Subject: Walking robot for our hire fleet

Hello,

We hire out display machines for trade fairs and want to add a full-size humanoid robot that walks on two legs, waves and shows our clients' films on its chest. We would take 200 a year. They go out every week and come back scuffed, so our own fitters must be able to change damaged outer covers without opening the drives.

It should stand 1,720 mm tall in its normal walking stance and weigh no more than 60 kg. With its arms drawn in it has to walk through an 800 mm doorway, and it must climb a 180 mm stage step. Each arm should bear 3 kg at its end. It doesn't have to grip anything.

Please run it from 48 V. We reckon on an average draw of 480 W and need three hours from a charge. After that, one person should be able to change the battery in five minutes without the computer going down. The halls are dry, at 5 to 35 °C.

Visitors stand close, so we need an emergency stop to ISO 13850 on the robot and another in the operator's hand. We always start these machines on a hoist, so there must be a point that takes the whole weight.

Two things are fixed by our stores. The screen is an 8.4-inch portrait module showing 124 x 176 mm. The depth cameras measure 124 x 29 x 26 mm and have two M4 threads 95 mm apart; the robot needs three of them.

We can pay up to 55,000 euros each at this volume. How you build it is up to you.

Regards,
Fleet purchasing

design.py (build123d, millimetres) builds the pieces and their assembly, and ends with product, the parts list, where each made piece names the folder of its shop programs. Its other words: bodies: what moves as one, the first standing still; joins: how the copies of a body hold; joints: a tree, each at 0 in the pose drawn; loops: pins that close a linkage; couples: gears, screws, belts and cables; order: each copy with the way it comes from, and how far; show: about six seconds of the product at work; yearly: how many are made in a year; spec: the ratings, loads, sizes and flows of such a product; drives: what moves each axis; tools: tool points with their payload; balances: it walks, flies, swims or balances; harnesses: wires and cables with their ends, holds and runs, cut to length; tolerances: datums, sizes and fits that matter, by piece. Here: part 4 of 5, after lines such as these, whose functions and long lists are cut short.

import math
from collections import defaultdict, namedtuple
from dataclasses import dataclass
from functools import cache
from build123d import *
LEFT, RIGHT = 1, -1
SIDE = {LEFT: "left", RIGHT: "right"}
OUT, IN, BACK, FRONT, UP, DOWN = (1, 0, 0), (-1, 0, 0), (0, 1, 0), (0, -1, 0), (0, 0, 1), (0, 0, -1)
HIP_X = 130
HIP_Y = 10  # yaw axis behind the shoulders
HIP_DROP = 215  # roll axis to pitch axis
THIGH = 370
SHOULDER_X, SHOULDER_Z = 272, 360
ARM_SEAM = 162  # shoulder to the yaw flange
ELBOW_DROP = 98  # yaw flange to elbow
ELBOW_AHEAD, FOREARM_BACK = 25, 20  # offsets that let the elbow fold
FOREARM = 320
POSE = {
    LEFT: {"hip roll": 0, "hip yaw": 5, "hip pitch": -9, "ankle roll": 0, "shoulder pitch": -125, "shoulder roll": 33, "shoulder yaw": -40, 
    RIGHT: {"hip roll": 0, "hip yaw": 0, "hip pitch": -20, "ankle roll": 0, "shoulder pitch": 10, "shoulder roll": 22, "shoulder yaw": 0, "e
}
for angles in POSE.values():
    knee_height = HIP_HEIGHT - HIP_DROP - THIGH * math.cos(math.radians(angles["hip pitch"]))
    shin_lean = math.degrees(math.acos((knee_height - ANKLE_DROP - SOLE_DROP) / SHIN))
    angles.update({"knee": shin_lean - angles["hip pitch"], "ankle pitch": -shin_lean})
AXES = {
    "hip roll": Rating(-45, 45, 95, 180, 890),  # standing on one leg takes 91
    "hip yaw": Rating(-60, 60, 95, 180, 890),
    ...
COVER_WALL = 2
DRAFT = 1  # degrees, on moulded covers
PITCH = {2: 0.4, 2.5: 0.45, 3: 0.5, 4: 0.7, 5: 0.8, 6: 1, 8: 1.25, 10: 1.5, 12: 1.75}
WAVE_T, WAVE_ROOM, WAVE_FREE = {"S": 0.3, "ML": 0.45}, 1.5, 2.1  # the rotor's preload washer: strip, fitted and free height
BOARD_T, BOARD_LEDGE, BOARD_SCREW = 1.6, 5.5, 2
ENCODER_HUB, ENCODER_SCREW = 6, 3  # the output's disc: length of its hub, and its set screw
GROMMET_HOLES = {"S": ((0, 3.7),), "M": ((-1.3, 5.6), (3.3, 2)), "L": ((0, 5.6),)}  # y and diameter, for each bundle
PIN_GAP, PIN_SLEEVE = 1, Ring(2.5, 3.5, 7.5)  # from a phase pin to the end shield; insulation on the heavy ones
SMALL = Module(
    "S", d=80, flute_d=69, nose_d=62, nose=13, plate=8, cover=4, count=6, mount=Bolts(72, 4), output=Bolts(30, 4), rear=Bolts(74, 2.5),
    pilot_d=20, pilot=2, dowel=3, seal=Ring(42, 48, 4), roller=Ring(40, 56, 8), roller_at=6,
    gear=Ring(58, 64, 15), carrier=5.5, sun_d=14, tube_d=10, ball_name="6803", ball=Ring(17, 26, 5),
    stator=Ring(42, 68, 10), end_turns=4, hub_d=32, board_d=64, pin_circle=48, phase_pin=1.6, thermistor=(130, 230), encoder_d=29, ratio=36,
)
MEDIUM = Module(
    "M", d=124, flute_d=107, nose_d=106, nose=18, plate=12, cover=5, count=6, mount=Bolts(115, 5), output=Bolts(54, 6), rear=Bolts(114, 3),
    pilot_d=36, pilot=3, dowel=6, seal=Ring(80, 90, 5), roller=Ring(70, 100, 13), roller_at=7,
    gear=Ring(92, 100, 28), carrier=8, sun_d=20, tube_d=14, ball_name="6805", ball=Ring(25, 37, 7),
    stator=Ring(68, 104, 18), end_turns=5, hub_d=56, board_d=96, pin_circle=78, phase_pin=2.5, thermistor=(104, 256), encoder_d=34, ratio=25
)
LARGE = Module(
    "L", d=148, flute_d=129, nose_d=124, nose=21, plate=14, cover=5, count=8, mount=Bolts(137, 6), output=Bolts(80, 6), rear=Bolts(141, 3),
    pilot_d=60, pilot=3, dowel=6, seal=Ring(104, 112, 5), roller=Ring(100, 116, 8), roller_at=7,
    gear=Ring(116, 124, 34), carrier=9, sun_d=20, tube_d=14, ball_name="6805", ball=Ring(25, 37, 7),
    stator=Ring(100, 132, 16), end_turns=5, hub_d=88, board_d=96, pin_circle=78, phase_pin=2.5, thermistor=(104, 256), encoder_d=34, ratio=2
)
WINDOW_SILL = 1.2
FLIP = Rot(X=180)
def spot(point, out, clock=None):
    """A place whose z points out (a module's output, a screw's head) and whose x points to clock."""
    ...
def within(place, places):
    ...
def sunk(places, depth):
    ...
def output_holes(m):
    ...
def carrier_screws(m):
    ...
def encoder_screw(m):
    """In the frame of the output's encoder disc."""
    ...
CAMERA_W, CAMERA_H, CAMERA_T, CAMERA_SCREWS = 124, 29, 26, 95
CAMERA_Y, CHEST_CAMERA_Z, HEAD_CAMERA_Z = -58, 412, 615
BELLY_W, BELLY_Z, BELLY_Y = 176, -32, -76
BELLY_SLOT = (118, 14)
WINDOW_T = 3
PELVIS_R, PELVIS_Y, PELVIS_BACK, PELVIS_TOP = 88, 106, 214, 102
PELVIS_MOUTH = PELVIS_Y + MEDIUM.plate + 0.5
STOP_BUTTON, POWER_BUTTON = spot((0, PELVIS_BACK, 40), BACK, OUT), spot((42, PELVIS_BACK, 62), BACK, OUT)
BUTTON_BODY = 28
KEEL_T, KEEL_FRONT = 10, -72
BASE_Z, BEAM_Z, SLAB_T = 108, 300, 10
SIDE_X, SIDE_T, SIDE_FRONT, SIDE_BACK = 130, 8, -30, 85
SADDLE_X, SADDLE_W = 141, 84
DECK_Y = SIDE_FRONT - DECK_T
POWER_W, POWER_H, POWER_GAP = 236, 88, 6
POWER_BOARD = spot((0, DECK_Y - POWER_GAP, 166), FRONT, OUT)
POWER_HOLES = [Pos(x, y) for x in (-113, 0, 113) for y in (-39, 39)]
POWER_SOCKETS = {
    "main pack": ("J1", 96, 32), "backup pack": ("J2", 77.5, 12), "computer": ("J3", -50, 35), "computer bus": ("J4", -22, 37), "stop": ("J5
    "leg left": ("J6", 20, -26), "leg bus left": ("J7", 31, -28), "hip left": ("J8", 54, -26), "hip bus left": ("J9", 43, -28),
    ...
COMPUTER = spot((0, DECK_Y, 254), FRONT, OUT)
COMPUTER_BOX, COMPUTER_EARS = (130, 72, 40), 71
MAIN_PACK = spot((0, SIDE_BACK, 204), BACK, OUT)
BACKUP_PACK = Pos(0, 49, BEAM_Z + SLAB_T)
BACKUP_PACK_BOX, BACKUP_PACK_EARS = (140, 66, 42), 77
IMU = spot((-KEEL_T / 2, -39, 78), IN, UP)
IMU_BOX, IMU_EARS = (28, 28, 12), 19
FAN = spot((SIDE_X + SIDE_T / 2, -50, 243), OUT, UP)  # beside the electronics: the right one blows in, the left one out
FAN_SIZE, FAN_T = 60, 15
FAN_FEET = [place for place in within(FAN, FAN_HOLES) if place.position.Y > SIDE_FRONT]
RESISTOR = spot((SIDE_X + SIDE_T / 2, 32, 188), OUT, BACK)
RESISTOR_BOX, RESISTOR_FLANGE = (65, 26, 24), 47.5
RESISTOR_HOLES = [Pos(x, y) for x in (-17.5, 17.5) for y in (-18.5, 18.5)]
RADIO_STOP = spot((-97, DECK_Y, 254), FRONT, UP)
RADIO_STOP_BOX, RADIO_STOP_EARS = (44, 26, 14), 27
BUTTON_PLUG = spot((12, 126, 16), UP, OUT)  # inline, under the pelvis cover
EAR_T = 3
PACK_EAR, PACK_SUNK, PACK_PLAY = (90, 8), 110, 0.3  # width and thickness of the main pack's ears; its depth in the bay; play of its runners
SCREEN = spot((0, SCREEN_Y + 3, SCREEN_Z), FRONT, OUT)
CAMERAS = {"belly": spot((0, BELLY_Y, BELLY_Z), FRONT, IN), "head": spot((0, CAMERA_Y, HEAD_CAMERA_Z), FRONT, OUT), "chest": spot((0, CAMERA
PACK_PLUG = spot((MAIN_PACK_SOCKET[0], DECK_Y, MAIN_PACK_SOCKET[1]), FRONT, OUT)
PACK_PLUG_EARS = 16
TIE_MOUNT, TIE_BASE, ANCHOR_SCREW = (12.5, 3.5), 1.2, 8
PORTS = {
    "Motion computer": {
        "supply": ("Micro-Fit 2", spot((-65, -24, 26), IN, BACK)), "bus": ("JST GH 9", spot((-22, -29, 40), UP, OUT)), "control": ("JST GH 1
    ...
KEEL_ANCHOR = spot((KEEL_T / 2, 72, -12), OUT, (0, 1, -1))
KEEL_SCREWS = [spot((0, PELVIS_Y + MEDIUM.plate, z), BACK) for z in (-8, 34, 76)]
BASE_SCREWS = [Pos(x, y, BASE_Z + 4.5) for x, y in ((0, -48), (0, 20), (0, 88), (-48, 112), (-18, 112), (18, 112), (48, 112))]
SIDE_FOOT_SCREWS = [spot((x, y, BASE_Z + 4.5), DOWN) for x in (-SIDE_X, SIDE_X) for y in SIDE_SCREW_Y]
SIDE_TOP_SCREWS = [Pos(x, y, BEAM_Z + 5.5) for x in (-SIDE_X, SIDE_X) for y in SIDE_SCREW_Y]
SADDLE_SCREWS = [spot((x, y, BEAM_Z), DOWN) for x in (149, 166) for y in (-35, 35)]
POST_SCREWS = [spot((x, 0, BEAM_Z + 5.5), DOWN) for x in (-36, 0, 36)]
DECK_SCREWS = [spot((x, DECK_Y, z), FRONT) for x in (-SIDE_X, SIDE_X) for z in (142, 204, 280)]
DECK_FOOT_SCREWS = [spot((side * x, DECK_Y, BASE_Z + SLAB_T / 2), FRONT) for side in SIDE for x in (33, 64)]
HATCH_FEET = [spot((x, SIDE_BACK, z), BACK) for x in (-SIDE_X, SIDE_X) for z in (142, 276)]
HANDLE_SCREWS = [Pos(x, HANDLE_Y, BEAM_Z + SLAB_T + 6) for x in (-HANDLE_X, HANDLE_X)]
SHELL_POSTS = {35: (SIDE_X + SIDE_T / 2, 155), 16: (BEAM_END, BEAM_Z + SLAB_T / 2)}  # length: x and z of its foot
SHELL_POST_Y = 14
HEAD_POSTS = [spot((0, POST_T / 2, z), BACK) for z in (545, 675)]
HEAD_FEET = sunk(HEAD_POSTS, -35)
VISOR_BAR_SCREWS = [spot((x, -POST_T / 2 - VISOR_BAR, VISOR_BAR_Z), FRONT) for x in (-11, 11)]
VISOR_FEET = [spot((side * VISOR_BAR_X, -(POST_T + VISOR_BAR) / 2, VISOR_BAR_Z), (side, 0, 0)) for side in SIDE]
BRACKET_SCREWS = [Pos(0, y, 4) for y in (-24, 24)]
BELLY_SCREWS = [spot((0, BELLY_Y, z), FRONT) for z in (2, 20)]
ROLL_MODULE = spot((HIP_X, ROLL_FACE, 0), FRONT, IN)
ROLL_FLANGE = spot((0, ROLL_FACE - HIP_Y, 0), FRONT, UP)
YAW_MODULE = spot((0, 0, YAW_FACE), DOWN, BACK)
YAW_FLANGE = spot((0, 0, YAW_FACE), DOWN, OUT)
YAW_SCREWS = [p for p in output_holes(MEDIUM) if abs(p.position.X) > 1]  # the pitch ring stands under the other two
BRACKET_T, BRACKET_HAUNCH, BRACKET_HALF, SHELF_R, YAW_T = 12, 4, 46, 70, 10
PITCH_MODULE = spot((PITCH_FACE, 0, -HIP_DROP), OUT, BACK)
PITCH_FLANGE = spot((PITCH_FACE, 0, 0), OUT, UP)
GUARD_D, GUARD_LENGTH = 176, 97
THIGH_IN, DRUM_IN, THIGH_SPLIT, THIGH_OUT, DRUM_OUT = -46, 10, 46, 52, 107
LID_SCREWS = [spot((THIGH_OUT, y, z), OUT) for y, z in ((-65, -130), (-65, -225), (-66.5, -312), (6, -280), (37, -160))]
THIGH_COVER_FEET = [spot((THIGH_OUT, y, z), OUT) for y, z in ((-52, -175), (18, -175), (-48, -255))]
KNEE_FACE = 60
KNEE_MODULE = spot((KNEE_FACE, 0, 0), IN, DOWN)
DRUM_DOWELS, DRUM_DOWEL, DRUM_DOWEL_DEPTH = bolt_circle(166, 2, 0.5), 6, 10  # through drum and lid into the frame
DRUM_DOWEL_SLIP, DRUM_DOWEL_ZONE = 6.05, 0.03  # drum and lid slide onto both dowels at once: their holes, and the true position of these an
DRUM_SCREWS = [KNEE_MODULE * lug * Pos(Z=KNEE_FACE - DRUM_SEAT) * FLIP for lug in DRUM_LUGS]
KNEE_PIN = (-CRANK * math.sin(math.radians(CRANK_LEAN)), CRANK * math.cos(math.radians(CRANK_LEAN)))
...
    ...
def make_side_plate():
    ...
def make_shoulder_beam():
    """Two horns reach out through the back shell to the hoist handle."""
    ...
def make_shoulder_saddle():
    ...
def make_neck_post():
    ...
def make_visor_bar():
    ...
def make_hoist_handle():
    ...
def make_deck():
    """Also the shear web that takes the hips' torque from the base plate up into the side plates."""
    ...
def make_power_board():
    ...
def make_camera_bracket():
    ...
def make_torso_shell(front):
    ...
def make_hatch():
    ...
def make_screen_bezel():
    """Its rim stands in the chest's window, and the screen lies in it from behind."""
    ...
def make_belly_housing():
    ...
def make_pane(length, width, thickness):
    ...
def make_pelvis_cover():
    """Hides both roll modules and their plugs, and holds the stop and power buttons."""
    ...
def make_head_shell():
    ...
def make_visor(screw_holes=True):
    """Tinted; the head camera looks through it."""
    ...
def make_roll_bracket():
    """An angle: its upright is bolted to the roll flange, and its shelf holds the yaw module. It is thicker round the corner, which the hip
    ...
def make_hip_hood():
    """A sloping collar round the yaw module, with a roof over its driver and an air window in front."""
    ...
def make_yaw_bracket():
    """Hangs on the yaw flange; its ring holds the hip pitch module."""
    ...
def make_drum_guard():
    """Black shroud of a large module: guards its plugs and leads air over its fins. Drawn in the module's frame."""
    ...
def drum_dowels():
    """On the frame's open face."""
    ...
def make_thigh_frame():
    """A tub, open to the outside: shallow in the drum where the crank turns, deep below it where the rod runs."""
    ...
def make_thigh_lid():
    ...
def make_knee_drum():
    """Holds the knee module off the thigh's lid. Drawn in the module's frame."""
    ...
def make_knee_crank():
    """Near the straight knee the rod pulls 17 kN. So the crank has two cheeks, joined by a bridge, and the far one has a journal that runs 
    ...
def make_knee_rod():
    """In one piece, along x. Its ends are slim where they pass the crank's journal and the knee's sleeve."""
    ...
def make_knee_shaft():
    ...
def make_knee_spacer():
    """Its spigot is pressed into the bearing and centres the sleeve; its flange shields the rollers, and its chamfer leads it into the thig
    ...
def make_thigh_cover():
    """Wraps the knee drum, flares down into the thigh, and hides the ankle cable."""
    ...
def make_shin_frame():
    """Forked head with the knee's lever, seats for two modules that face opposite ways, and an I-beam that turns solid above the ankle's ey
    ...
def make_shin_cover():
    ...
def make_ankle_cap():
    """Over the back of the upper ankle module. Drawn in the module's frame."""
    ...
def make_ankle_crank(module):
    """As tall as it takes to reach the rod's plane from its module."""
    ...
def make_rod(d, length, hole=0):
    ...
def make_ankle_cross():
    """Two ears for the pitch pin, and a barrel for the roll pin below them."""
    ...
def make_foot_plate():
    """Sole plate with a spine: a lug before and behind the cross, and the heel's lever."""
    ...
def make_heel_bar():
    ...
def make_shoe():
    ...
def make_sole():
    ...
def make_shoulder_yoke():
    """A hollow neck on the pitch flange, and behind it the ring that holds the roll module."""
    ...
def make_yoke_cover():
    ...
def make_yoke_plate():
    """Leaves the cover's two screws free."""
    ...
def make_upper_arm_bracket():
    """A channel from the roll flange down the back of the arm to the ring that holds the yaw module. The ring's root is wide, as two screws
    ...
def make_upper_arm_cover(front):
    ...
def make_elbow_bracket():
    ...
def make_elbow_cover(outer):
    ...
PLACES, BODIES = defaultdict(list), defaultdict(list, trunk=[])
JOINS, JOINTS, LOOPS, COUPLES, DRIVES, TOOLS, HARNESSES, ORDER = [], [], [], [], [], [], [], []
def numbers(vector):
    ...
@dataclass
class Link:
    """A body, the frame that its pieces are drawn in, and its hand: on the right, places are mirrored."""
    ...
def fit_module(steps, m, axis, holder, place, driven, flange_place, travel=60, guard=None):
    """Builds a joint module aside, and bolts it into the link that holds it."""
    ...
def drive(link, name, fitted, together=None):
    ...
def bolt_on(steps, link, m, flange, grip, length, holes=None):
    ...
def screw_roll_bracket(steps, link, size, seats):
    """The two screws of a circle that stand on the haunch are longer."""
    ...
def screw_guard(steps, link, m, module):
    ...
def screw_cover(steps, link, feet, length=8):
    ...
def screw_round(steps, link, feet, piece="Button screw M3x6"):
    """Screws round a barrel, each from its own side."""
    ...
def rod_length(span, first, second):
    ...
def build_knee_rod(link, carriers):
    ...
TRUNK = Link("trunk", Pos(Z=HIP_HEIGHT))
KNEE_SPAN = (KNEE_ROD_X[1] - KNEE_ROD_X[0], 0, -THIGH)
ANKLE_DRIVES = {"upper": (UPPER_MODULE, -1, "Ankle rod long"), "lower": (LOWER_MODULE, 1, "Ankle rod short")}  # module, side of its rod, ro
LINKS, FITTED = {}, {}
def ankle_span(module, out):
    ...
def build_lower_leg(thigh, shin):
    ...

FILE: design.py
def build_leg(steps, side):
    pelvis = Link(TRUNK.body, TRUNK.frame, side)
    roll = pelvis.hinge("hip roll", "hip", (HIP_X, HIP_Y, 0), FRONT)
    yaw = roll.hinge("hip yaw", "hip drum", (0, 0, 0), UP)
    thigh = yaw.hinge("hip pitch", "thigh", (0, 0, -HIP_DROP), OUT)
    shin = thigh.hinge("knee", "shin", (0, 0, -THIGH), OUT)
    crank = thigh.hinge("knee crank", "knee crank", (0, 0, 0), OUT, POSE[side]["knee"])
    JOINTS[-1]["range"] = JOINTS[-2]["range"]
    rod = crank.hinge("knee rod", "knee rod", (KNEE_ROD_X[0], *KNEE_PIN), OUT, -POSE[side]["knee"])
    LOOPS.append({"between": [rod.body, shin.body], "at": rod.point(KNEE_SPAN), "axis": JOINTS[-1]["axis"]})
    LINKS.update({("trunk", side): pelvis, ("hip", side): roll, ("hip drum", side): yaw, ("thigh", side): thigh, ("shin", side): shin})

    FITTED["hip roll", side] = fit_module(steps, MEDIUM, "hip roll", pelvis, ROLL_MODULE, roll, ROLL_FLANGE)
    roll.put(steps, "Roll bracket", FRONT)
    screw_roll_bracket(steps, roll, MEDIUM.output.size, within(ROLL_FLANGE, sunk(output_holes(MEDIUM), -BRACKET_T)))
    FITTED["hip yaw", side] = fit_module(steps, MEDIUM, "hip yaw", roll, YAW_MODULE, yaw, YAW_FLANGE)
    yaw.put(steps, "Yaw bracket", DOWN, at=Location())
    bolt_on(steps, yaw, MEDIUM, YAW_FLANGE, YAW_T, 20, YAW_SCREWS)
    FITTED["hip pitch", side] = fit_module(steps, LARGE, "hip pitch", yaw, PITCH_MODULE, thigh, PITCH_FLANGE, 30, "Drum guard")
    tub, knee, journal = [], [], []
    frame = thigh.put(tub, thigh.named("Thigh frame"), OUT)
    thigh.put(tub, "Crank needle bearing", OUT, 50, NEEDLE_SEAT * FLIP, press=frame)
    for place in sunk(drum_dowels(), DRUM_DOWEL_DEPTH):
        thigh.put(tub, f"Dowel {DRUM_DOWEL}x26", OUT, 30, place, press=frame)
    thigh.group(steps, thigh.named("thigh frame"), tub, OUT, 60)
    bolt_on(steps, thigh, LARGE, PITCH_FLANGE, 6, 20)

    thigh.put(knee, "Knee drum", at=KNEE_MODULE)
    FITTED["knee", side] = fit_module(knee, LARGE, "knee crank", thigh, KNEE_MODULE, crank, KNEE_FLANGE)
    fork = crank.put(journal, crank.named("Knee crank"), IN, 30, KNEE_FLANGE * Rot(Z=0 if side == LEFT else 180))
    crank.put(journal, "Crank race", IN, 30, spot((KNEE_FACE - KNEE_FORK, 0, 0), IN), press=fork)  # the crank lies on the anvil, with a parallel in its fork
    crank.group(knee, crank.body, journal, IN, 30)
    bolt_on(knee, crank, LARGE, KNEE_FLANGE, 6, 20, KNEE_CRANK_SCREWS)
    thigh.step(knee, [Link(thigh.body, thigh.frame).add("Thigh lid", Pos(X=(side - 1) * (THIGH_SPLIT + THIGH_OUT) / 2))], IN, 40)
    knee.append({"group": rod.body, "steps": build_knee_rod(rod, (crank, shin))})
    knee.append({"put": ["@" + rod.body], "path": [[reach * v for v in rod.way(way)] for way, reach in ((DOWN, 50), (IN, 60))]})
    crank.put(knee, "Knee crank pin", IN, 50, spot((KNEE_FACE - KNEE_FORK, *KNEE_PIN), OUT), press=fork)  # captive between flange and thigh
    thigh.group(steps, thigh.named("knee drive"), knee, OUT, 80)
    thigh.screw(steps, "Cap screw M5x40", DRUM_SCREWS)

    thigh.group(steps, thigh.named("lower leg"), build_lower_leg(thigh, shin), DOWN, 110)
    thigh.put(steps, "Knee shaft", IN, 105, spot((THIGH_IN, 0, -THIGH), IN))
    thigh.screw(steps, "Cap screw M5x16", LID_SCREWS)  # until now the lid's free end springs aside for the shin
    thigh.put(steps, "Knee cap", OUT, 20, spot((THIGH_OUT, 0, -THIGH), OUT))
    thigh.screw(steps, "Button screw M8x16", [spot((THIGH_OUT + KNEE_CAP.width, 0, -THIGH), OUT)])
    shin.screw(steps, f"Shoulder screw 12x{LEVER_PIVOT.length}", [spot((LEVER_PIVOT.head, *KNEE_PIN), OUT)], 90)
    for name in ("hip roll", "hip yaw", "hip pitch", "knee"):
        drive(pelvis, name, FITTED[name, side])


def cover_leg(steps, side):
    thigh, shin = LINKS["thigh", side], LINKS["shin", side]
    thigh.put(steps, thigh.named("Thigh cover"), OUT, 120)
    screw_cover(steps, thigh, THIGH_COVER_FEET)
    thigh.put(steps, "Drum guard", OUT, 100, KNEE_MODULE)
    screw_guard(steps, thigh, LARGE, KNEE_MODULE)
    shin.put(steps, shin.named("Shin cover"), FRONT, 80)
    screw_cover(steps, shin, SHIN_COVER_FEET)
    shin.put(steps, "Ankle cap", OUT, 40, UPPER_MODULE)
    screw_guard(steps, shin, SMALL, UPPER_MODULE)


def build_arm(steps, side):
    trunk = LINKS["trunk", side]
    yoke = trunk.hinge("shoulder pitch", "shoulder", (SHOULDER_X, 0, SHOULDER_Z), OUT)
    upper = yoke.hinge("shoulder roll", "upper arm", (0, 0, 0), FRONT)
    elbow = upper.hinge("shoulder yaw", "elbow link", (0, 0, -ARM_SEAM), UP)
    forearm = elbow.hinge("elbow", "forearm", (0, -ELBOW_AHEAD, -ELBOW_DROP), OUT)
    LINKS.update({("shoulder", side): yoke, ("upper arm", side): upper, ("elbow link", side): elbow, ("forearm", side): forearm})

    saddle = []
    trunk.put(saddle, "Shoulder saddle", at=Location())
    FITTED["shoulder pitch", side] = fit_module(saddle, SMALL, "shoulder pitch", trunk, SHOULDER_MODULE, yoke, SHOULDER_FLANGE)
    trunk.group(steps, trunk.named("shoulder saddle"), saddle, UP, 60)
    trunk.screw(steps, "Cap screw M5x20", SADDLE_SCREWS)
    trunk.put(steps, "Fan", OUT, 30, FAN)
    trunk.screw(steps, "Cap screw M4x20", sunk(FAN_FEET, -FAN_T))
    trunk.put(steps, "Brake resistor", OUT, 30, RESISTOR)
    trunk.screw(steps, "Cap screw M4x10", within(RESISTOR, sunk(RESISTOR_HOLES, -EAR_T)))
    yoke.turned_over().put(steps, "Shoulder yoke", OUT)
    bolt_on(steps, yoke, SMALL, SHOULDER_FLANGE, YOKE_FLOOR, 20)
    FITTED["shoulder roll", side] = fit_module(steps, SMALL, "shoulder roll", yoke, ARM_ROLL_MODULE, upper, ARM_ROLL_MODULE)

    arm = []
    upper.put(arm, "Upper arm bracket")
    FITTED["shoulder yaw", side] = fit_module(arm, SMALL, "shoulder yaw", upper, ARM_YAW_MODULE, elbow, ARM_YAW_FLANGE)
    elbow.put(arm, elbow.named("Elbow bracket"), DOWN)
    bolt_on(arm, elbow, SMALL, ARM_YAW_FLANGE, ARM_T, 16)
    FITTED["elbow", side] = fit_module(arm, SMALL, "elbow", elbow, ELBOW_MODULE, forearm, ELBOW_FLANGE)
    elbow.put(arm, elbow.named("Elbow outer cover"), OUT, 50)
    screw_cover(arm, elbow, ELBOW_COVER_FEET)
    screw_round(arm, elbow, ELBOW_RIM_FEET)
    bracket = forearm.put(arm, forearm.named("Forearm bracket"), OUT, 80)
    bolt_on(arm, forearm, SMALL, ELBOW_FLANGE, 6, 16)
    tube = forearm.put(arm, "Forearm tube", DOWN, 50, spot((0, FOREARM_BACK, FOREARM_FOOT - 2), DOWN), glue=bracket)
    forearm.put(arm, forearm.named("Forearm sleeve"), DOWN, 310)
    screw_cover(arm, forearm, FOREARM_FEET, 6)
    ball = forearm.put(arm, "Ball hand", DOWN, 50, Pos(0, FOREARM_BACK, -FOREARM), glue=tube)
    TOOLS.append({"on": ball, "at": forearm.point((0, FOREARM_BACK, -FOREARM)), "payload_kg": 3})
    upper.group(steps, upper.named("arm"), arm, BACK, 40)
    bolt_on(steps, upper, SMALL, ARM_ROLL_MODULE, ARM_T, 16)
    for name in ("shoulder pitch", "shoulder roll", "shoulder yaw", "elbow"):
        drive(trunk, name, FITTED[name, side])


def cover_arm(steps, side):
    yoke, upper, elbow, forearm = (LINKS[name, side] for name in ("shoulder", "upper arm", "elbow link", "forearm"))
    elbow.put(steps, elbow.named("Elbow inner cover"), IN, 50)
    screw_guard(steps, elbow, SMALL, ELBOW_MODULE)
    screw_round(steps, elbow, ELBOW_SEAM_FEET, "Tapping screw 2.9x6.5")
    forearm.put(steps, forearm.named("Elbow cap"), OUT, 20)
    screw_cover(steps, forearm, [spot((CHEEK_OUT, 0, 0), OUT)])
    cover = yoke.turned_over().put(steps, "Yoke cover", FRONT, 100)
    screw_guard(steps, yoke, SMALL, ARM_ROLL_MODULE)
    yoke.put(steps, "Yoke plate", FRONT, 20, spot((YOKE_PLATE[2], YOKE_FRONT, 0), FRONT, OUT), glue=cover)
    upper.put(steps, upper.named("Upper arm back cover"), BACK, 70)
    screw_cover(steps, upper, UPPER_ARM_BACK_FEET)
    upper.put(steps, upper.named("Upper arm front cover"), FRONT, 60)
    screw_round(steps, upper, UPPER_ARM_FRONT_FEET)
    upper.screw(steps, "Tapping screw 2.9x13", sunk(UPPER_ARM_TIES, -COVER_WALL), 60)


def fit_camera(steps, place, way=None):
    camera = TRUNK.put(steps, "Depth camera", way or Plane(place).z_dir, 40, place)
    TRUNK.screw(steps, "Cap screw M4x10", [place * Pos(side * CAMERA_SCREWS / 2, 0, -4) * FLIP for side in SIDE])
    return camera


def build_trunk(steps):
    TRUNK.put(steps, "Keel", FRONT, 200)
    TRUNK.screw(steps, "Cap screw M5x25", KEEL_SCREWS)
    TRUNK.put(steps, "Inertial unit", IN, 15, IMU)
    TRUNK.screw(steps, "Cap screw M3x10", ears(IMU, IMU_EARS))

    bay, beam = [], []
    TRUNK.put(bay, "Base plate")
    for side in SIDE:
        TRUNK.put(bay, "Side plate", at=Pos(X=(side - 1) * SIDE_X))
    TRUNK.screw(bay, "Cap screw M4x16", SIDE_FOOT_SCREWS)
    TRUNK.group(steps, "battery bay", bay, UP, 60)
    TRUNK.screw(steps, "Cap screw M5x16", BASE_SCREWS)
    TRUNK.put(beam, "Shoulder beam")
    TRUNK.put(beam, "Neck post")
    TRUNK.screw(beam, "Cap screw M5x16", POST_SCREWS)
    TRUNK.group(steps, "shoulder beam", beam, UP, 60)
    TRUNK.screw(steps, "Cap screw M4x16", SIDE_TOP_SCREWS)

    TRUNK.put(steps, "Electronics deck", FRONT)
    TRUNK.screw(steps, "Cap screw M4x10", DECK_SCREWS + DECK_FOOT_SCREWS)
    TRUNK.screw(steps, "Standoff M3x6", sunk(within(POWER_BOARD, POWER_HOLES), POWER_GAP))
    TRUNK.put(steps, "Power board", FRONT, at=POWER_BOARD)
    TRUNK.screw(steps, "Cap screw M3x6", sunk(within(POWER_BOARD, POWER_HOLES), -BOARD_T))
    TRUNK.put(steps, "Motion computer", FRONT, at=COMPUTER)
    TRUNK.screw(steps, "Cap screw M3x6", ears(COMPUTER, COMPUTER_EARS))
    TRUNK.put(steps, "Radio stop", FRONT, at=RADIO_STOP)
    TRUNK.screw(steps, "Cap screw M3x6", ears(RADIO_STOP, RADIO_STOP_EARS))
    TRUNK.put(steps, "Pack plug", FRONT, at=PACK_PLUG)
    TRUNK.screw(steps, "Cap screw M3x6", ears(PACK_PLUG, PACK_PLUG_EARS))
    TRUNK.put(steps, "Backup pack", UP, at=BACKUP_PACK)
    TRUNK.screw(steps, "Cap screw M4x10", ears(BACKUP_PACK, BACKUP_PACK_EARS))
    for side in SIDE:
        half = LINKS["trunk", side]
        for length in SHELL_POSTS:
            half.screw(steps, f"Standoff M3x{length}", [shell_posts(length, y)[0] for y in (-SHELL_POST_Y, SHELL_POST_Y)])

    belly = []
    housing = TRUNK.put(belly, "Belly housing")
    TRUNK.put(belly, "Belly window", FRONT, 20, spot((0, BELLY_Y - CAMERA_T - 1, BELLY_Z), FRONT, OUT), glue=housing)
    fit_camera(belly, CAMERAS["belly"], UP)
    TRUNK.group(steps, "belly camera", belly, FRONT, 40)
    TRUNK.screw(steps, "Cap screw M4x12", BELLY_SCREWS)
    fit_post_camera(steps, "head")
    camera = fit_post_camera(steps, "chest")
    TRUNK.put(steps, "Chest window", FRONT, 20, spot((0, CAMERA_Y - CAMERA_T, CHEST_CAMERA_Z), FRONT, OUT), glue=camera)


def fit_post_camera(steps, name):
    own, bracket = [], camera_bracket(CAMERAS[name].position.Z)
    TRUNK.put(own, "Camera bracket", at=bracket)
    camera = fit_camera(own, CAMERAS[name])
    TRUNK.group(steps, f"{name} camera", own, FRONT, 90)
    TRUNK.screw(steps, "Cap screw M4x12", within(bracket, BRACKET_SCREWS))
    return camera


def close_trunk(steps):
    chest, pelvis = [], []
    shell = TRUNK.put(chest, "Chest shell")
    bezel = TRUNK.put(chest, "Screen bezel", BACK, 120, glue=shell)
    TRUNK.put(chest, "Screen", BACK, 120, SCREEN, glue=bezel)
    TRUNK.group(steps, "chest", chest, FRONT, 120)
    TRUNK.put(steps, "Back shell", BACK, 140)
    for side in SIDE:
        LINKS["trunk", side].screw(steps, "Button screw M3x8", sunk((shell_screws(True) + shell_screws(False))[::2], -0.24), 10)  # on the high side of the draft
    TRUNK.put(steps, "Hoist handle")
    TRUNK.screw(steps, "Cap screw M6x16", HANDLE_SCREWS)

    TRUNK.put(pelvis, "Pelvis cover")
    for button, place in (("Stop button", STOP_BUTTON), ("Power button", POWER_BUTTON)):
        TRUNK.put(pelvis, button, BACK, 40, place)
        TRUNK.put(pelvis, "Button nut", FRONT, 40, place * Pos(Z=-COVER_WALL) * FLIP)
    wire_buttons(pelvis)
    TRUNK.group(steps, "pelvis cover", pelvis, BACK, 90)
    for side in SIDE:
        screw_guard(steps, LINKS["trunk", side], MEDIUM, ROLL_MODULE)

    TRUNK.screw(steps, "Standoff M3x35", HEAD_POSTS)
    TRUNK.put(steps, "Visor bar", FRONT, 100)
    TRUNK.screw(steps, "Cap screw M3x16", VISOR_BAR_SCREWS)
    TRUNK.put(steps, "Head shell", BACK, 110)
    screw_cover(steps, TRUNK, HEAD_FEET)
    TRUNK.put(steps, "Visor", FRONT, 110)
    for foot in VISOR_FEET:
        TRUNK.screw(steps, "Button screw M3x8", sunk([foot], -COVER_WALL - 0.45))  # on the high side of the curve
    TRUNK.put(steps, "Main pack", BACK, 160, MAIN_PACK)
    TRUNK.screw(steps, "Cap screw M4x16", sunk(ears(MAIN_PACK, SIDE_X), EAR_T - PACK_EAR[1]))
    TRUNK.put(steps, "Battery hatch", BACK)
    screw_cover(steps, TRUNK, HATCH_FEET)

# ---------------------------------------------------------------- wiring
# Rails
#   48 V, 30 A   main pack -> fuse -> changeover switch -> two DC contactors in series, the second with a switched precharge -> six fused branches
#                Below 36 V, or with the main pack drawn, the switch goes over to the backup pack, which bears the same 30 A, and stays there until
#                a charged pack is in. The computer is told, holds the drives to 15 A together and sits the robot down.
#   24 V, 4 A    converter on the power board -> computer, 60 W with all that hangs on it
#   12 V, 1 A    second converter -> through a 0.75 A fuse both fans; through another the stop circuit and the contactors' 1.2 W coils; 8 W in all
#    5 V, 3 A    the computer's sockets -> three cameras, screen and inertial unit
# Branches, the same left and right. Each motor, its thermistor and its two encoders are wired on the driver board of their own module.
#   hip, 10 A    Hip feed -> hip roll driver -> Yaw link -> hip yaw driver
#   leg, 20 A    Leg feed -> hip pitch driver -> Knee link -> knee driver -> 7 A slow fuse -> Ankle feed -> upper ankle driver -> Ankle link -> lower one
#   arm, 5 A     Arm feed -> shoulder pitch driver -> Shoulder link -> roll driver -> Upper arm link -> yaw driver -> Elbow link -> elbow driver
#   Each wire bears its fuse's current without end. The fuses pass twice that for a stride's push, and the computer shares out the power within this.
#   Phase currents, rated and peak, in A rms: large 29 and 88, medium 27 and 52, small 7 and 14. Full torque and full speed don't come together.
#   Braking charges the main pack up to 54.2 V; above 57 V the choppers send it through the Brake leads into the two resistors, 3 kW together.
#   A chopper that sticks draws 22 A: the board drops both contactors in 0.6 s, and the resistor's thermostat and 15 A fuse stand behind that.
#   Each limb has one CAN line beside its supply. Jumpers end a leg's at hip yaw and lower ankle, an arm's at elbow and computer.
#   The stop button and the operator's radio stop each have a contact in both contactors' circuits, and any one drops all drives; there are no brakes.
#   A stop, or a computer that hangs, is latched. Only on the operator's word does the computer close first contactor, precharge and second contactor
#   in turn; it reads the voltage behind each before, and doesn't go on with one welded. The power button holds both converters off.
#   The main pack is charged off the robot, and feeds the backup's charger. Leads that pass a hollow shaft get their far plug after threading.
#   There they lie loose, to take the twist, and a grommet in the collar keeps it off their contacts.
LENGTHS = {  # free, from plug to tie and from tie to tie
    "Yaw link": [110, 149], "Yaw link CAN": [90, 163], "Knee link": [125, 270, 115, 90, 95], "Ankle feed": [15, 205, 85, 185, 100],
    "Ankle link": [210], "Hip feed": [84, 52, 135, 100, 56, 125], "Leg feed": [92, 69, 92, 380, 12, 61, 45], "Arm feed": [95, 75, 80],
    "Shoulder link": [42, 165, 39], "Upper arm link": [42, 120, 120], "Elbow link": [42, 190, 39], "Fan lead": [55], "Brake lead": [85, 22, 85, 24],
    "Main pack lead": [92], "Backup pack lead": [75, 70, 105, 80, 75], "Radio stop lead": [50],
    "Computer supply": [65], "Computer CAN": [50], "Computer control": [50], "Screen lead": [250], "Inertial lead": [27, 140],
    "Camera lead belly": [150, 90, 125], "Camera lead head": [110, 150, 90], "Camera lead chest": [66], "Button lead": [60, 125, 100, 17], "Button tail": [210, 90, 72],
}
BUTTON_NETS = "+12V_AUX STOP_OK STOP_RETURN GND GND ENABLE"
RETURN = [(16, 6, -SMALL.length - 16), (5, 2, -SMALL.length - 16)]  # from a small module's second socket into its hollow shaft


def last(piece):
    return f"{piece}-{len(PLACES[piece])}"


def socket(fitted, ref, **words):
    return {"board": fitted.board, "ref": ref, "keyed": "label", **words}


def outlet(use):
    return {"board": "Power board-1", "ref": POWER_SOCKETS[use][0], "keyed": "label"}


def end_on(link, copy, by, place, **words):
    mouth = Plane(place)
    return {"on": copy, "by": by, "at": link.point(mouth.origin), "out": link.way(mouth.z_dir), "row": link.way(mouth.x_dir), **words}


def inline(place, mate, **words):
    mouth = Plane(place)
    return {"by": "JST SM 6", "at": TRUNK.point(mouth.origin), "out": TRUNK.way(mouth.z_dir), "row": TRUNK.way(mouth.x_dir), "mates": mate, **words}


def port(unit, place, name="out", number=1):
    kind, mouth = PORTS[unit][name]
    return end_on(TRUNK, f"{unit}-{number}", kind, place * mouth)


def led(link, *points):
    return [link.point(point) for point in points]


def tie(link, copy, point, along):
    return {"tie": copy, "at": link.point(point), "along": link.way(along)}


def mount(link, on, point, out, along, bundle=4, steps=ORDER):
    """Sticks a tie mount on a piece, and ties the bundle to it."""
    copy = link.put(steps, "Tie mount", out, 8, spot(point, out, along), glue=on)
    return tie(link, copy, Vector(point) + Vector(out) * (TIE_MOUNT[1] + bundle / 2), along)


def anchor(link, place, bundle, steps=ORDER, length=10):
    """Screws a tie anchor down, where a cable that moves pulls on its tie."""
    foot = Plane(place)
    copy = link.put(steps, "Tie anchor", foot.z_dir, 8, place * Rot(Z=0 if link.side == LEFT else 180))
    link.screw(steps, f"Button screw M3x{length}", [place * Pos(0, ANCHOR_SCREW, TIE_BASE)], length + 2)
    return tie(link, copy, foot.origin + foot.z_dir * (TIE_MOUNT[1] + bundle / 2), foot.x_dir)


def beam_mount(link, x, along, bundle=4):
    return mount(link, "Shoulder beam-1", (x, -SADDLE_W / 2, BEAM_Z + SLAB_T / 2), FRONT, along, bundle)


def through(fitted, m):
    """Along a module's hollow shaft, from its middle to its flange."""
    return led(fitted.link, (0, 0, -m.length / 2), (0, 0, 0))


def gripped(fitted, m, hole=0, way=UP):
    """Where a lead enters or leaves a hollow shaft."""
    mouth, copy = fitted.grommet
    return {"by": copy, "at": mouth.point((0, GROMMET_HOLES[m.tag][hole][0], -1)), "along": mouth.way(way)}


def roof_mount(fitted, side):
    """On a small module's cap, before its sockets."""
    return mount(fitted.link, fitted.cap, (7, side * 23, -SMALL.length), DOWN, (0, -side, 0))


def pair(nets, gauge, amps, colours=("black", "red"), pins=(1, 2), plug=""):
    """gauge: the AWG number of a silicone wire, or another wire by its name."""
    wire = gauge if isinstance(gauge, str) else f"AWG{gauge} silicone"
    return [[net, f"from{plug}.{pin}", f"to{plug}.{pin}", f"{wire} {colour}", amps] for net, pin, colour in zip(nets, pins, colours)]


def supply(net, gauge, amps):
    return pair(("GND", net), gauge, amps)


def can(line="", pins=(1, 2), plug=""):
    return pair([f"{line}_{level}>CAN{level}" if line else f"CAN{level}" for level in "HL"], 26, 0.05, ("yellow", "green"), pins, plug)


def small_bus(amps, net="+48V", line="", gauge=20):
    return pair((net, "GND"), gauge, amps, ("red", "black")) + can(line, (3, 4))


def signals(nets, gauge, amps):
    """Pin to pin, the grounds black and the others in the order of the colour code."""
    code = ("red", "orange", "yellow", "green", "blue", "violet", "grey", "white", "brown", "pink")
    return pair(nets.split(), gauge, amps, ["black" if net == "GND" else code[k] for k, net in enumerate(nets.split())], range(1, len(nets.split()) + 1))


def usb(amps):
    return pair(("+5V", "GND"), 26, amps, ("red", "black"), (1, 4)) + pair(("D-", "D+"), 26, 0.05, ("white", "green"), (2, 3))


def harness(name, start, way, end, wires=(), cable=None, cover="twisted", side=None, bus=(), branches=((), ()), steps=ORDER):
    """One run from plug to plug, laid after the step put last. Its way lists ties, and the points that the fitter leads it through.

    bus: the two plugs of a twisted signal pair that joins it from the first tie to the last; branches: the points that its two ends are led through."""
    lengths, holds = iter(LENGTHS[name]), {}
    via = ["from", next(lengths)]
    for station in way:
        if isinstance(station, dict):
            holds[f"tie {len(holds) + 1}"] = station
            via += [f"tie {len(holds)}", next(lengths)]
        else:
            via.append(station)
    runs = [{"via": [*via, "to"], **({"cover": cover} if cover and wires else {})}]
    if bus:
        runs += [{"via": [a, next(lengths), *points, b], "cover": "twisted"} for a, points, b in zip(("from signal", f"tie {len(holds)}"), branches, ("tie 1", "to signal"))]
    HARNESSES.append({
        "name": f"{name} {SIDE[side]}" if side else name, "after": steps[-1]["put"][0], "ends": dict(zip(("from", "to", "from signal", "to signal"), (start, end, *bus))),
        "holds": holds, "runs": runs, "wires": list(wires), "cables": [{"from": "from", "to": "to", **cable}] if cable else [],
    })


def wire_leg(side):
    thigh, shin = LINKS["thigh", side], LINKS["shin", side]
    roll, yaw, pitch, knee, upper, lower = (FITTED[name, side] for name in ("hip roll", "hip yaw", "hip pitch", "knee", "upper", "lower"))
    threaded, heavy = {"fitted_in_place": True}, {"amps": 8.5}  # Micro-Fit's contacts for AWG18, two of them loaded

    back = -MEDIUM.length - 9
    way = [*led(roll.link, (70, 10, back + 6), (55, 3, back), (16, 0, back - 3)), gripped(roll, MEDIUM), *through(roll, MEDIUM)]
    harness("Yaw link", socket(roll, "J2"), way, socket(yaw, "J1", **threaded), supply("+48V", 16, 10), cover=None, side=side)
    way = [*led(roll.link, (52, 28, back + 8), (36, 20, back), (10, 6, back - 2)), gripped(roll, MEDIUM, 1), *through(roll, MEDIUM), *led(yaw.link, (62, -20, -MEDIUM.length + 4))]
    harness("Yaw link CAN", socket(roll, "J4"), way, socket(yaw, "J3"), can(), side=side)

    back, open_guard = -LARGE.length - 9, {"after": pitch.relief["tie"]}
    shafts = through(pitch, LARGE) + through(knee, LARGE)[::-1]
    way = [
        *led(pitch.link, (68, 26, back + 11), (50, 34, back), (16, 8, back - 3)), gripped(pitch, LARGE) | open_guard, *shafts,
        gripped(knee, LARGE, 0, DOWN), *led(knee.link, (16, 4, back - 3), (50, 22, back), (72, 12, back + 11)),
    ]
    harness(
        "Knee link", socket(pitch, "J2", **open_guard), way, socket(knee, "J1", **threaded), supply("+48V", "AWG12 PTFE", 20) + can(plug=" signal"),
        cover=None, side=side, bus=(socket(pitch, "J4", **open_guard), socket(knee, "J3")),
        branches=(led(pitch.link, (52, 28, back + 8), (36, 20, back), (10, 6, back - 2)), led(knee.link, (10, -6, back - 2), (36, -24, back), (54, -30, back + 8))),
    )

    lid, r, cap = last("Thigh lid"), GUARD_D / 2, UPPER_MODULE.position.X + SMALL.length
    way = [
        mount(knee.link, knee.cap, (64, -14.5, -LARGE.board_at - WINDOW_SILL), DOWN, OUT),
        *led(knee.link, (r, -12, -90), (r + 20, -8, -70), (r + 14, -3, -40), (r + 9, 0, -20)),
        mount(thigh, lid, (THIGH_OUT, -17, -175), OUT, DOWN), mount(thigh, lid, (THIGH_OUT, -20, -256), OUT, DOWN),
        *led(shin, (66, -2, 10)), mount(shin, upper.cap, (cap, 2, UPPER_MOTOR_Z + 19), OUT, DOWN), *led(shin, (66, -4, -88), (77, -24, -94)),
    ]
    harness("Ankle feed", socket(knee, "J5", **heavy), way, socket(upper, "J1", **heavy), small_bus(7, "+48V_ANKLE>+48V", gauge=18), cover="braid", side=side)
    way = led(shin, (76, -42, -84), (60, -46, -102), (30, -44, -108), (0, *SHIN_CABLE_HOLE), (-30, -44, -122), (-48, -28, -134))
    harness("Ankle link", socket(upper, "J2", **heavy), way, socket(lower, "J1", **heavy), small_bus(7, gauge=18), side=side)


def feed_leg(side):
    trunk, drum, roll, pitch = LINKS["trunk", side], LINKS["hip drum", side], FITTED["hip roll", side], FITTED["hip pitch", side]
    hand, tag, open_guard = SIDE[side], SIDE[side][0].upper(), {"after": pitch.relief["tie"]}
    line = can(f"LEG_{tag}", plug=" signal")
    way = [
        *[mount(trunk, "Base plate-1", (44, y, BASE_Z), DOWN, BACK, 6) for y in (-23, 26)],
        *led(trunk, (32, 112, 70)), mount(trunk, "Pelvis plate-1", (39, PELVIS_Y + MEDIUM.plate, 42), BACK, DOWN, 6),
    ]
    bus = outlet(f"hip bus {hand}"), socket(roll, "J3")
    harness("Hip feed", outlet(f"hip {hand}"), way, socket(roll, "J1"), supply(f"HIP_{tag}>+48V", 16, 10) + line, cover="braid", side=side, bus=bus)
    way = [
        mount(trunk, "Base plate-1", (22, -23, BASE_Z), DOWN, BACK, 10), mount(trunk, "Keel-1", (KEEL_T / 2, 13, 51), OUT, (0, 1, -1), 10),
        anchor(trunk, KEEL_ANCHOR, 10, length=6),
        *led(trunk, (18, 150, -70), (32, 205, -140)), *led(drum, (-86, 160, -205)), pitch.relief | open_guard,
    ]
    bus = outlet(f"leg bus {hand}"), socket(pitch, "J3", **open_guard)
    harness("Leg feed", outlet(f"leg {hand}"), way, socket(pitch, "J1", after=f"@hip pitch {hand} guide"), supply(f"LEG_{tag}>+48V", 12, 20) + line, cover="braid", side=side, bus=bus)


def wire_arm(side):
    trunk, yoke, upper, elbow = (LINKS[name, side] for name in ("trunk", "shoulder", "upper arm", "elbow link"))
    pitch, roll, yaw, bend = (FITTED[name, side] for name in ("shoulder pitch", "shoulder roll", "shoulder yaw", "elbow"))
    hand, line = SIDE[side], f"ARM_{SIDE[side][0].upper()}"
    way = [*led(trunk, (104, -70, 215)), mount(trunk, "Electronics deck-1", (122, DECK_Y, 240), FRONT, UP), beam_mount(trunk, 100, UP)]
    harness("Arm feed", outlet(f"arm {hand}"), way, socket(pitch, "J1"), small_bus(5, f"{line}>+48V", line), side=side)
    channel = mount(upper, last("Upper arm bracket"), (0, ARM_ROLL_FACE + ARM_T, -32), BACK, DOWN)
    for name, start, onward, end in (
        ("Shoulder link", pitch, [*led(yoke, (-62, -2, 0), (-49, -20, 6), (-40, -34, 9)), roof_mount(roll, -side)], roll),
        ("Upper arm link", roll, [*led(upper, (0, 56, -8)), channel, *led(upper, (0, 46, -58), (0, 10, -60), (0, -14, -66))], yaw),
        ("Elbow link", yaw, [*led(elbow, (-4, 0, -26), (-26, 8, -52), (-38, 10, -78)), roof_mount(bend, -side)], bend),
    ):
        way = [*led(start.link, *RETURN), gripped(start, SMALL), *through(start, SMALL), *onward]
        harness(name, socket(start, "J2"), way, socket(end, "J1", fitted_in_place=True), small_bus(5), cover=None, side=side)
    lead = end_on(trunk, last("Fan"), "lead", FAN * spot((-FAN_SIZE / 2, 14, 4), IN, BACK), pitch=1.5)
    harness("Fan lead", outlet(f"fan {hand}"), [], lead, pair(("+12V_FAN", "GND"), 26, 0.2, ("red", "black")), side=side)
    lead, thermostat = (end_on(trunk, last("Brake resistor"), "lead", RESISTOR * spot((-RESISTOR_BOX[0] / 2, 0, z), IN, BACK), pitch=pitch) for z, pitch in ((7, 4), (14, 2)))
    way = [mount(trunk, f"Side plate-{1 if side == LEFT else 2}", (RESISTOR.position.X, -23, RESISTOR.position.Z), OUT, BACK, 7)]
    wires = pair((f"CHOP_{line[-1]}", f"BRAKE_{line[-1]}"), 14, 15, ("blue", "red"))
    wires += pair(("RADIO_OK", "COOL") if side == LEFT else ("COOL", "RUN"), 26, 0.2, ("white", "white"), plug=" signal")
    harness("Brake lead", outlet(f"brake {hand}"), way, lead, wires, cover=None, side=side, bus=(outlet(f"thermostat {hand}"), thermostat))


def wire_trunk():
    computer = lambda name: port("Motion computer", COMPUTER, name)
    inlet = end_on(TRUNK, "Main pack-1", "XT90", PACK_PLUG * Pos(Z=5), drawn="Pack plug-1")
    harness("Main pack lead", inlet, [], outlet("main pack"), supply("PACK", "6 mm2 silicone", 30), cover=None)
    way = [beam_mount(TRUNK, 72, DOWN, 10), mount(TRUNK, "Motion computer-1", (COMPUTER_BOX[0] / 2, -60, 240), OUT, DOWN, 10), *led(TRUNK, (76, -76, 200))]
    wires = supply("BACKUP", "6 mm2 silicone", 30) + pair(("BACKUP_NTC", "GND"), 26, 0.01, ("white", "black"), plug=" signal")
    thermistor = port("Backup pack", BACKUP_PACK, "thermistor"), outlet("backup thermistor")
    harness("Backup pack lead", port("Backup pack", BACKUP_PACK), way, outlet("backup pack"), wires, cover=None, bus=thermistor)
    harness("Computer supply", outlet("computer"), [], computer("supply"), pair(("+24V", "GND"), 20, 4, ("red", "black")))
    lines = [f"{limb}_{hand}" for limb in ("LEG", "ARM") for hand in "LR"]
    pairs = [wire for k, line in enumerate(lines) for wire in pair((f"{line}_H", f"{line}_L"), 28, 0.05, ("yellow", "green"), (2 * k + 1, 2 * k + 2))]
    harness("Computer CAN", outlet("computer bus"), [], computer("bus"), pairs + pair(("GND",), 28, 0.01, pins=(9,)))
    wires = signals("PACK_SENSE BACKUP_SENSE MID_SENSE BUS_SENSE ON_MAIN READY HEARTBEAT ARM PRECHARGE CLOSE GND", 28, 0.01)
    harness("Computer control", outlet("computer control"), [], computer("control"), wires)
    harness("Radio stop lead", outlet("radio stop"), [], port("Radio stop", RADIO_STOP), signals("+12V_AUX GND STOP_OK RADIO_OK RUN_RETURN STOP_RETURN", 26, 0.2))
    way = [mount(TRUNK, "Keel-1", (-KEEL_T / 2, -65, 100), IN, UP, 3), *led(TRUNK, (-8, -74, 150), (-4, -86, 205))]
    harness("Inertial lead", port("Inertial unit", IMU), way, computer("inertial"), usb(0.1))
    for number, (name, way) in enumerate({
        "belly": [mount(TRUNK, "Electronics deck-1", (x, DECK_Y, z), FRONT, along) for x, z, along in ((-94, BASE_Z + 5, IN), (-129, 176, UP))],
        "head": [tie(TRUNK, "Neck post-1", (17, -8, 500), DOWN), *led(TRUNK, (0, -12, 466), (-26, -14, 420)), tie(TRUNK, "Neck post-1", (-20, -8, 372), DOWN)],
        "chest": [],
    }.items(), 1):
        harness(f"Camera lead {name}", port("Depth camera", CAMERAS[name], number=number), way, computer(name), cable={"kind": "USB cable", "d": 3.5, "amps": 0.7})
    loop = led(TRUNK, (48, -86, 270), (2, -86, 312), (-44, -86, 270))  # lets the chest shell stand 200 off, clear of the trunk, while it is plugged
    harness("Screen lead", computer("screen"), loop, port("Screen", SCREEN), usb(0.8))
    way = [
        *[mount(TRUNK, "Keel-1", (KEEL_T / 2, y, 96), OUT, along, 3) for y, along in ((-55, (0, 2, -1)), (62, BACK))],
        *led(TRUNK, (20, 112, 72)), mount(TRUNK, "Pelvis plate-1", (BUTTON_PLUG.position.X, PELVIS_Y + MEDIUM.plate, 44), BACK, DOWN),
    ]
    harness("Button lead", outlet("stop"), way, inline(BUTTON_PLUG, "Button tail.from"), signals(BUTTON_NETS, 24, 0.2))


def wire_buttons(steps):
    """Soldered and tied in the pelvis cover on the bench. Its loop lets the cover stand 140 off, clear of the hips, while it is plugged."""
    slope = math.tan(math.radians(DRAFT))
    roof = mount(TRUNK, "Pelvis cover-1", (0, PELVIS_MOUTH + 40, PELVIS_TOP - COVER_WALL - 40 * slope), (0, -slope, -1), OUT, 4, steps)
    stop, power = (end_on(TRUNK, f"{name} button-1", "solder", place * Pos(Z=-BUTTON_BODY) * FLIP, pitch=3.5) for name, place in (("Stop", STOP_BUTTON), ("Power", POWER_BUTTON)))
    wires = signals(BUTTON_NETS, 24, 0.2)
    for pin, wire in enumerate(wires[4:], 1):
        wire[2] = f"power.{pin}"
    way = [*led(TRUNK, (6, 142, -14), (-16, 160, 4), (-28, 160, 45), (-24, 159, 82)), roof]
    harness("Button tail", inline(BUTTON_PLUG * FLIP, "Button lead.to", after="@pelvis cover"), way, stop, wires, steps=steps)
    HARNESSES[-1]["ends"]["power"] = power
    HARNESSES[-1]["runs"].append({"via": ["tie 1", LENGTHS["Button tail"][-1], "power"], "cover": "twisted"})


TRUNK.put(ORDER, "Pelvis plate")
for side in SIDE:
    build_leg(ORDER, side)
    wire_leg(side)
    LINKS["hip", side].put(ORDER, f"Hip hood {SIDE[side]}", UP, 100)
    screw_guard(ORDER, LINKS["hip", side], MEDIUM, YAW_MODULE)
build_trunk(ORDER)
for side in SIDE:
    feed_leg(side)
    build_arm(ORDER, side)
    wire_arm(side)
wire_trunk()
for side in SIDE:
    cover_leg(ORDER, side)
    cover_arm(ORDER, side)
close_trunk(ORDER)

LEG_AXES, ARM_AXES = list(AXES)[:6], list(AXES)[6:]
SWING_LEG, REACHING_LEG = dict(zip(LEG_AXES, (8, 12, -65, 95, -15, -8))), dict(zip(LEG_AXES, (3, 4, -38, 22, -4, -3)))
STANCE_LEG, PUSHING_LEG = dict(zip(LEG_AXES, (0, 0, -20, 40, -20, 0))), dict(zip(LEG_AXES, (2, -4, 14, 42, -18, 0)))
ARM_AHEAD, ARM_BACK = dict(zip(ARM_AXES, (-35, 20, 0, -95))), dict(zip(ARM_AXES, (35, 22, 0, -80)))


def gesture(seconds, **sides):
    move = {f"{axis} {hand}": round(sides.get(hand, {}).get(axis, POSE[side][axis]) - POSE[side][axis], 1) for side, hand in SIDE.items() for axis in AXES}
    return {"move": move, "seconds": seconds}


# ---------------------------------------------------------------- bill of materials
AL6061, AL7075, STEEL, STAINLESS = "aluminium 6061-T6", "aluminium 7075-T6", "alloy steel 42CrMo4", "stainless steel 304"
BLACK_ANODISE, WHITE, SILVER, BLACK = "black anodised aluminium", "#f6f6f4 paint", "#ccd1d6 paint", "#24262b plastic"
PIECES, SHAPES = {}, {}


def made(name, material, finish, maker, *sizes):
    PIECES[name] = {"folder": name.lower().replace(" ", "_"), "material": material, "finish": finish}
    SHAPES[name] = cache(lambda: maker(*sizes))


def handed(name, material, finish, maker, *sizes):
    made(f"{name} left", material, finish, maker, *sizes)
    made(f"{name} right", material, finish, lambda: mirrored(SHAPES[f"{name} left"]()))


def bought(name, title, maker, *sizes, **facts):
    PIECES[name] = {"bought": title, **facts}
    SHAPES[name] = cache(lambda: maker(*sizes))


def threads(places, size, depth, male=False, pitch=None):
    return [{"male": male, "d": size, "pitch": pitch or PITCH[size], "from": numbers(a.position), "to": numbers(b.position)} for a, b in zip(places, sunk(places, depth))]


def dowel_pair(places, side=LEFT):
    """The tolerances of a piece's two holes for the knee drum's dowels, which are reamed in one set-up."""
    return {"features": [{"at": numbers((side * x, y, z)), "size": "H7", "position": DRUM_DOWEL_ZONE} for x, y, z in (p.position for p in places)]}


# motor rated and peak N m; catalogue grams of stator, magnets, ring gear, carrier, sun and roller bearing
CATALOGUE = {SMALL: (0.8, 2.3, 165, 45, 60, 99, 8, 65), MEDIUM: (4.25, 13, 495, 155, 190, 370, 22, 350), LARGE: (5.5, 17, 650, 200, 290, 684, 24, 160)}
for m, (rated, peak, *grams) in CATALOGUE.items():
    made(f"Housing {m.tag}", AL6061, BLACK_ANODISE, make_housing, m)
    made(f"Front cover {m.tag}", AL6061, BLACK_ANODISE, make_front_cover, m)
    made(f"Output flange {m.tag}", AL7075, "grey hard anodised aluminium", make_output_flange, m)
    made(f"Rotor shaft {m.tag}", AL7075, "aluminium", make_rotor_shaft, m)
    made(f"End shield {m.tag}", AL6061, BLACK_ANODISE, make_end_shield, m)
    made(f"Driver cap {m.tag}", AL6061, BLACK_ANODISE, make_driver_cap, m)
    made(f"Encoder tube {m.tag}", AL6061, "aluminium", make_encoder_tube, m)
    made(f"Cable guide {m.tag}", "PA6", BLACK, make_cable_guide, m)
    bought(f"Grommet {m.tag}", f"slit rubber cable grommet {m.guide_d - 1} mm, {len(GROMMET_HOLES[m.tag])}-way", make_grommet, m, material="rubber EPDM", finish="black rubber")
    motor = f"frameless motor {m.stator.d}x{m.stator.width} 48 V, {rated} Nm rated, {peak} Nm peak, with thermistor"
    reducer = f"{'compound' if m is SMALL else 'two-stage'} planetary reducer set {m.gear.d} mm, {m.ratio}:1"
    roller = "crossed roller bearing {}x{}x{}, full complement".format(*m.roller)
    carrier_threads = threads(sunk(carrier_screws(m), m.gear_at - m.dowel - 0.5), m.dowel, m.carrier)
    bought(f"Stator {m.tag}", motor, make_stator, m, grams=grams[0], material="steel", finish="copper")
    bought(f"Rotor magnets {m.tag}", motor, make_ring, m.hub_d, m.stator.bore - 1, m.stator.width - 0.5, grams=grams[1], material="steel", finish="nickel")
    bought(f"Ring gear {m.tag}", reducer, make_ring_gear, m, grams=grams[2], material="hardened steel", finish="blackened steel")
    bought(f"Planet carrier {m.tag}", reducer, make_planet_carrier, m, grams=grams[3], material="hardened steel", finish="steel", threads=carrier_threads)
    bought(f"Sun gear {m.tag}", reducer, make_sun_gear, m, grams=grams[4], material="hardened steel", finish="steel")
    for ring in ("inner", "outer"):
        bought(f"Roller bearing {m.tag} {ring}", roller, make_race, m.roller, ring == "outer", grams=grams[5] / 2, material="hardened steel", finish="steel")
        bought(f"Bearing {m.ball_name} {ring}", f"BEARING {m.ball_name}", make_race, m.ball, ring == "outer", 0.32)
    bought(f"Lip seal {m.tag}", "rotary shaft lip seal {}x{}x{} NBR".format(*m.seal), make_lip_seal, m, grams=m.seal.d // 12, material="rubber NBR", finish="black rubber")
for m in (SMALL, MEDIUM):
    made(f"Driver board {m.core}", "FR4", "green plastic", make_driver_board, m)
    made(f"Guide collar {m.core}", "PA12", BLACK, make_guide_collar, m)
    tracks = f"nonius encoder disc {m.encoder_d} mm, 32 and 31 pole pairs of ferrite on steel"
    bought(f"Rotor encoder ring {m.core}", f"{tracks}, bore {m.encoder_bore}", make_rotor_encoder, m, grams=4, material="steel", finish="blackened steel")
    bought(f"Output encoder ring {m.core}", f"{tracks}, aluminium hub {m.tube_d}", make_output_encoder, m, grams=5, material="steel", finish="blackened steel",
           threads=threads([encoder_screw(m)], ENCODER_SCREW, ENCODER_SCREW))
    bought(f"Wave washer {m.core}", f"wave spring washer for a {m.ball.d} mm bearing bore, {WAVE_FREE} free, 30 N at {WAVE_ROOM}", make_wave_washer, m,
           material="spring steel", finish="blackened steel", flexible=True)
    bought(f"Tube bush {m.core}", f"flanged polymer plain bearing {m.tube_d}x{m.tube_d + 2}", make_tube_bush, m, grams=0.3, material="acetal (POM)", finish=BLACK)
bought("Pin sleeve", "PTFE insulating sleeve {}x{}x{}".format(*PIN_SLEEVE), make_ring, *PIN_SLEEVE, 0.1, material="PTFE", finish="white plastic")
bought("Heat pad", "self-adhesive thermal gap pad, 6 W/mK", make_heat_pad, grams=11, material="silicone", finish="grey rubber")

CLEAR_ANODISE, DARK_ANODISE = "anodised aluminium", "dark grey anodised aluminium"
made("Pelvis plate", AL7075, WHITE, make_pelvis_plate)
made("Keel", AL6061, BLACK_ANODISE, make_keel)
made("Base plate", AL7075, CLEAR_ANODISE, make_base_plate)
made("Side plate", AL6061, CLEAR_ANODISE, make_side_plate)
made("Shoulder beam", AL7075, CLEAR_ANODISE, make_shoulder_beam)
made("Shoulder saddle", AL6061, CLEAR_ANODISE, make_shoulder_saddle)
made("Neck post", AL6061, CLEAR_ANODISE, make_neck_post)
made("Visor bar", AL6061, BLACK_ANODISE, make_visor_bar)
made("Hoist handle", AL7075, CLEAR_ANODISE, make_hoist_handle)
made("Electronics deck", "aluminium 5052-H32", "aluminium", make_deck)
made("Power board", "FR4", "green plastic", make_power_board)
made("Camera bracket", "PA12", BLACK, make_camera_bracket)
made("Chest shell", "PC-ABS", WHITE, make_torso_shell, True)
made("Back shell", "PC-ABS", WHITE, make_torso_shell, False)
made("Battery hatch", "PC-ABS", WHITE, make_hatch)
made("Screen bezel", "PA12", WHITE, make_screen_bezel)
made("Belly housing", "PA12", SILVER, make_belly_housing)
made("Belly window", "acrylic", "#16264d plastic", make_pane, *BELLY_SLOT, WINDOW_T)
made("Chest window", "acrylic", "#4a9fdf plastic", make_pane, CAMERA_W, CAMERA_H, WINDOW_T)
made("Pelvis cover", "PC-ABS", BLACK, make_pelvis_cover)
made("Head shell", "PC-ABS", "#0d0e14 paint", make_head_shell)
made("Visor", "PC", "#0d0e14 plastic", make_visor)
made("Roll bracket", AL7075, DARK_ANODISE, make_roll_bracket)
handed("Hip hood", "PC-ABS", WHITE, make_hip_hood)
made("Yaw bracket", AL7075, CLEAR_ANODISE, make_yaw_bracket)
made("Drum guard", "PC-ABS", BLACK, make_drum_guard)
handed("Thigh frame", AL7075, CLEAR_ANODISE, make_thigh_frame)
made("Thigh lid", AL7075, CLEAR_ANODISE, make_thigh_lid)
handed("Thigh cover", "PC-ABS", SILVER, make_thigh_cover)
made("Knee drum", AL7075, CLEAR_ANODISE, make_knee_drum)
handed("Knee crank", AL7075, CLEAR_ANODISE, make_knee_crank)
made("Knee rod", AL7075, CLEAR_ANODISE, make_knee_rod)
made("Knee shaft", STEEL, "nickel", make_knee_shaft)
made("Knee sleeve", AL7075, "aluminium", make_ring, KNEE_BEARING.bore + 0.2, 24, SHIN_OUT - SHIN_IN - 2 * KNEE_BEARING.width)
made("Knee spacer", AL7075, "aluminium", make_knee_spacer)
made("Knee cap", AL7075, CLEAR_ANODISE, make_ring, *KNEE_CAP)
handed("Shin frame", AL7075, CLEAR_ANODISE, make_shin_frame)
handed("Shin cover", "PC-ABS", SILVER, make_shin_cover)
made("Shin bumper", "rubber EPDM", "black rubber", make_pane, BUMPER[1], BUMPER[0], BUMPER[2])
made("Ankle cap", "PA12", BLACK, make_ankle_cap)
for level, (module, out, rod) in ANKLE_DRIVES.items():
    made(f"Ankle crank {level}", AL7075, CLEAR_ANODISE, make_ankle_crank, module)
    made(rod, STAINLESS, "stainless steel", make_rod, CRANK_END.bore, rod_length(ankle_span(module, out), CRANK_END, HEEL_END))

made("Ankle cross", AL7075, BLACK_ANODISE, make_ankle_cross)
made("Foot plate", AL7075, BLACK_ANODISE, make_foot_plate)
made("Heel bar", STEEL, "nickel", make_heel_bar)
made("Shoe", "PC-ABS", "#30333d plastic", make_shoe)
made("Sole", "rubber NR", "black rubber", make_sole)
made("Shoulder yoke", AL7075, CLEAR_ANODISE, make_shoulder_yoke)
made("Yoke cover", "PC-ABS", WHITE, make_yoke_cover)
made("Yoke plate", "ABS", "#55565a plastic", make_yoke_plate)
made("Upper arm bracket", AL7075, CLEAR_ANODISE, make_upper_arm_bracket)
handed("Upper arm front cover", "PA12", SILVER, make_upper_arm_cover, True)
handed("Upper arm back cover", "PA12", SILVER, make_upper_arm_cover, False)
handed("Elbow bracket", AL7075, CLEAR_ANODISE, make_elbow_bracket)
handed("Elbow outer cover", "PA12", SILVER, make_elbow_cover, True)
handed("Elbow inner cover", "PA12", SILVER, make_elbow_cover, False)
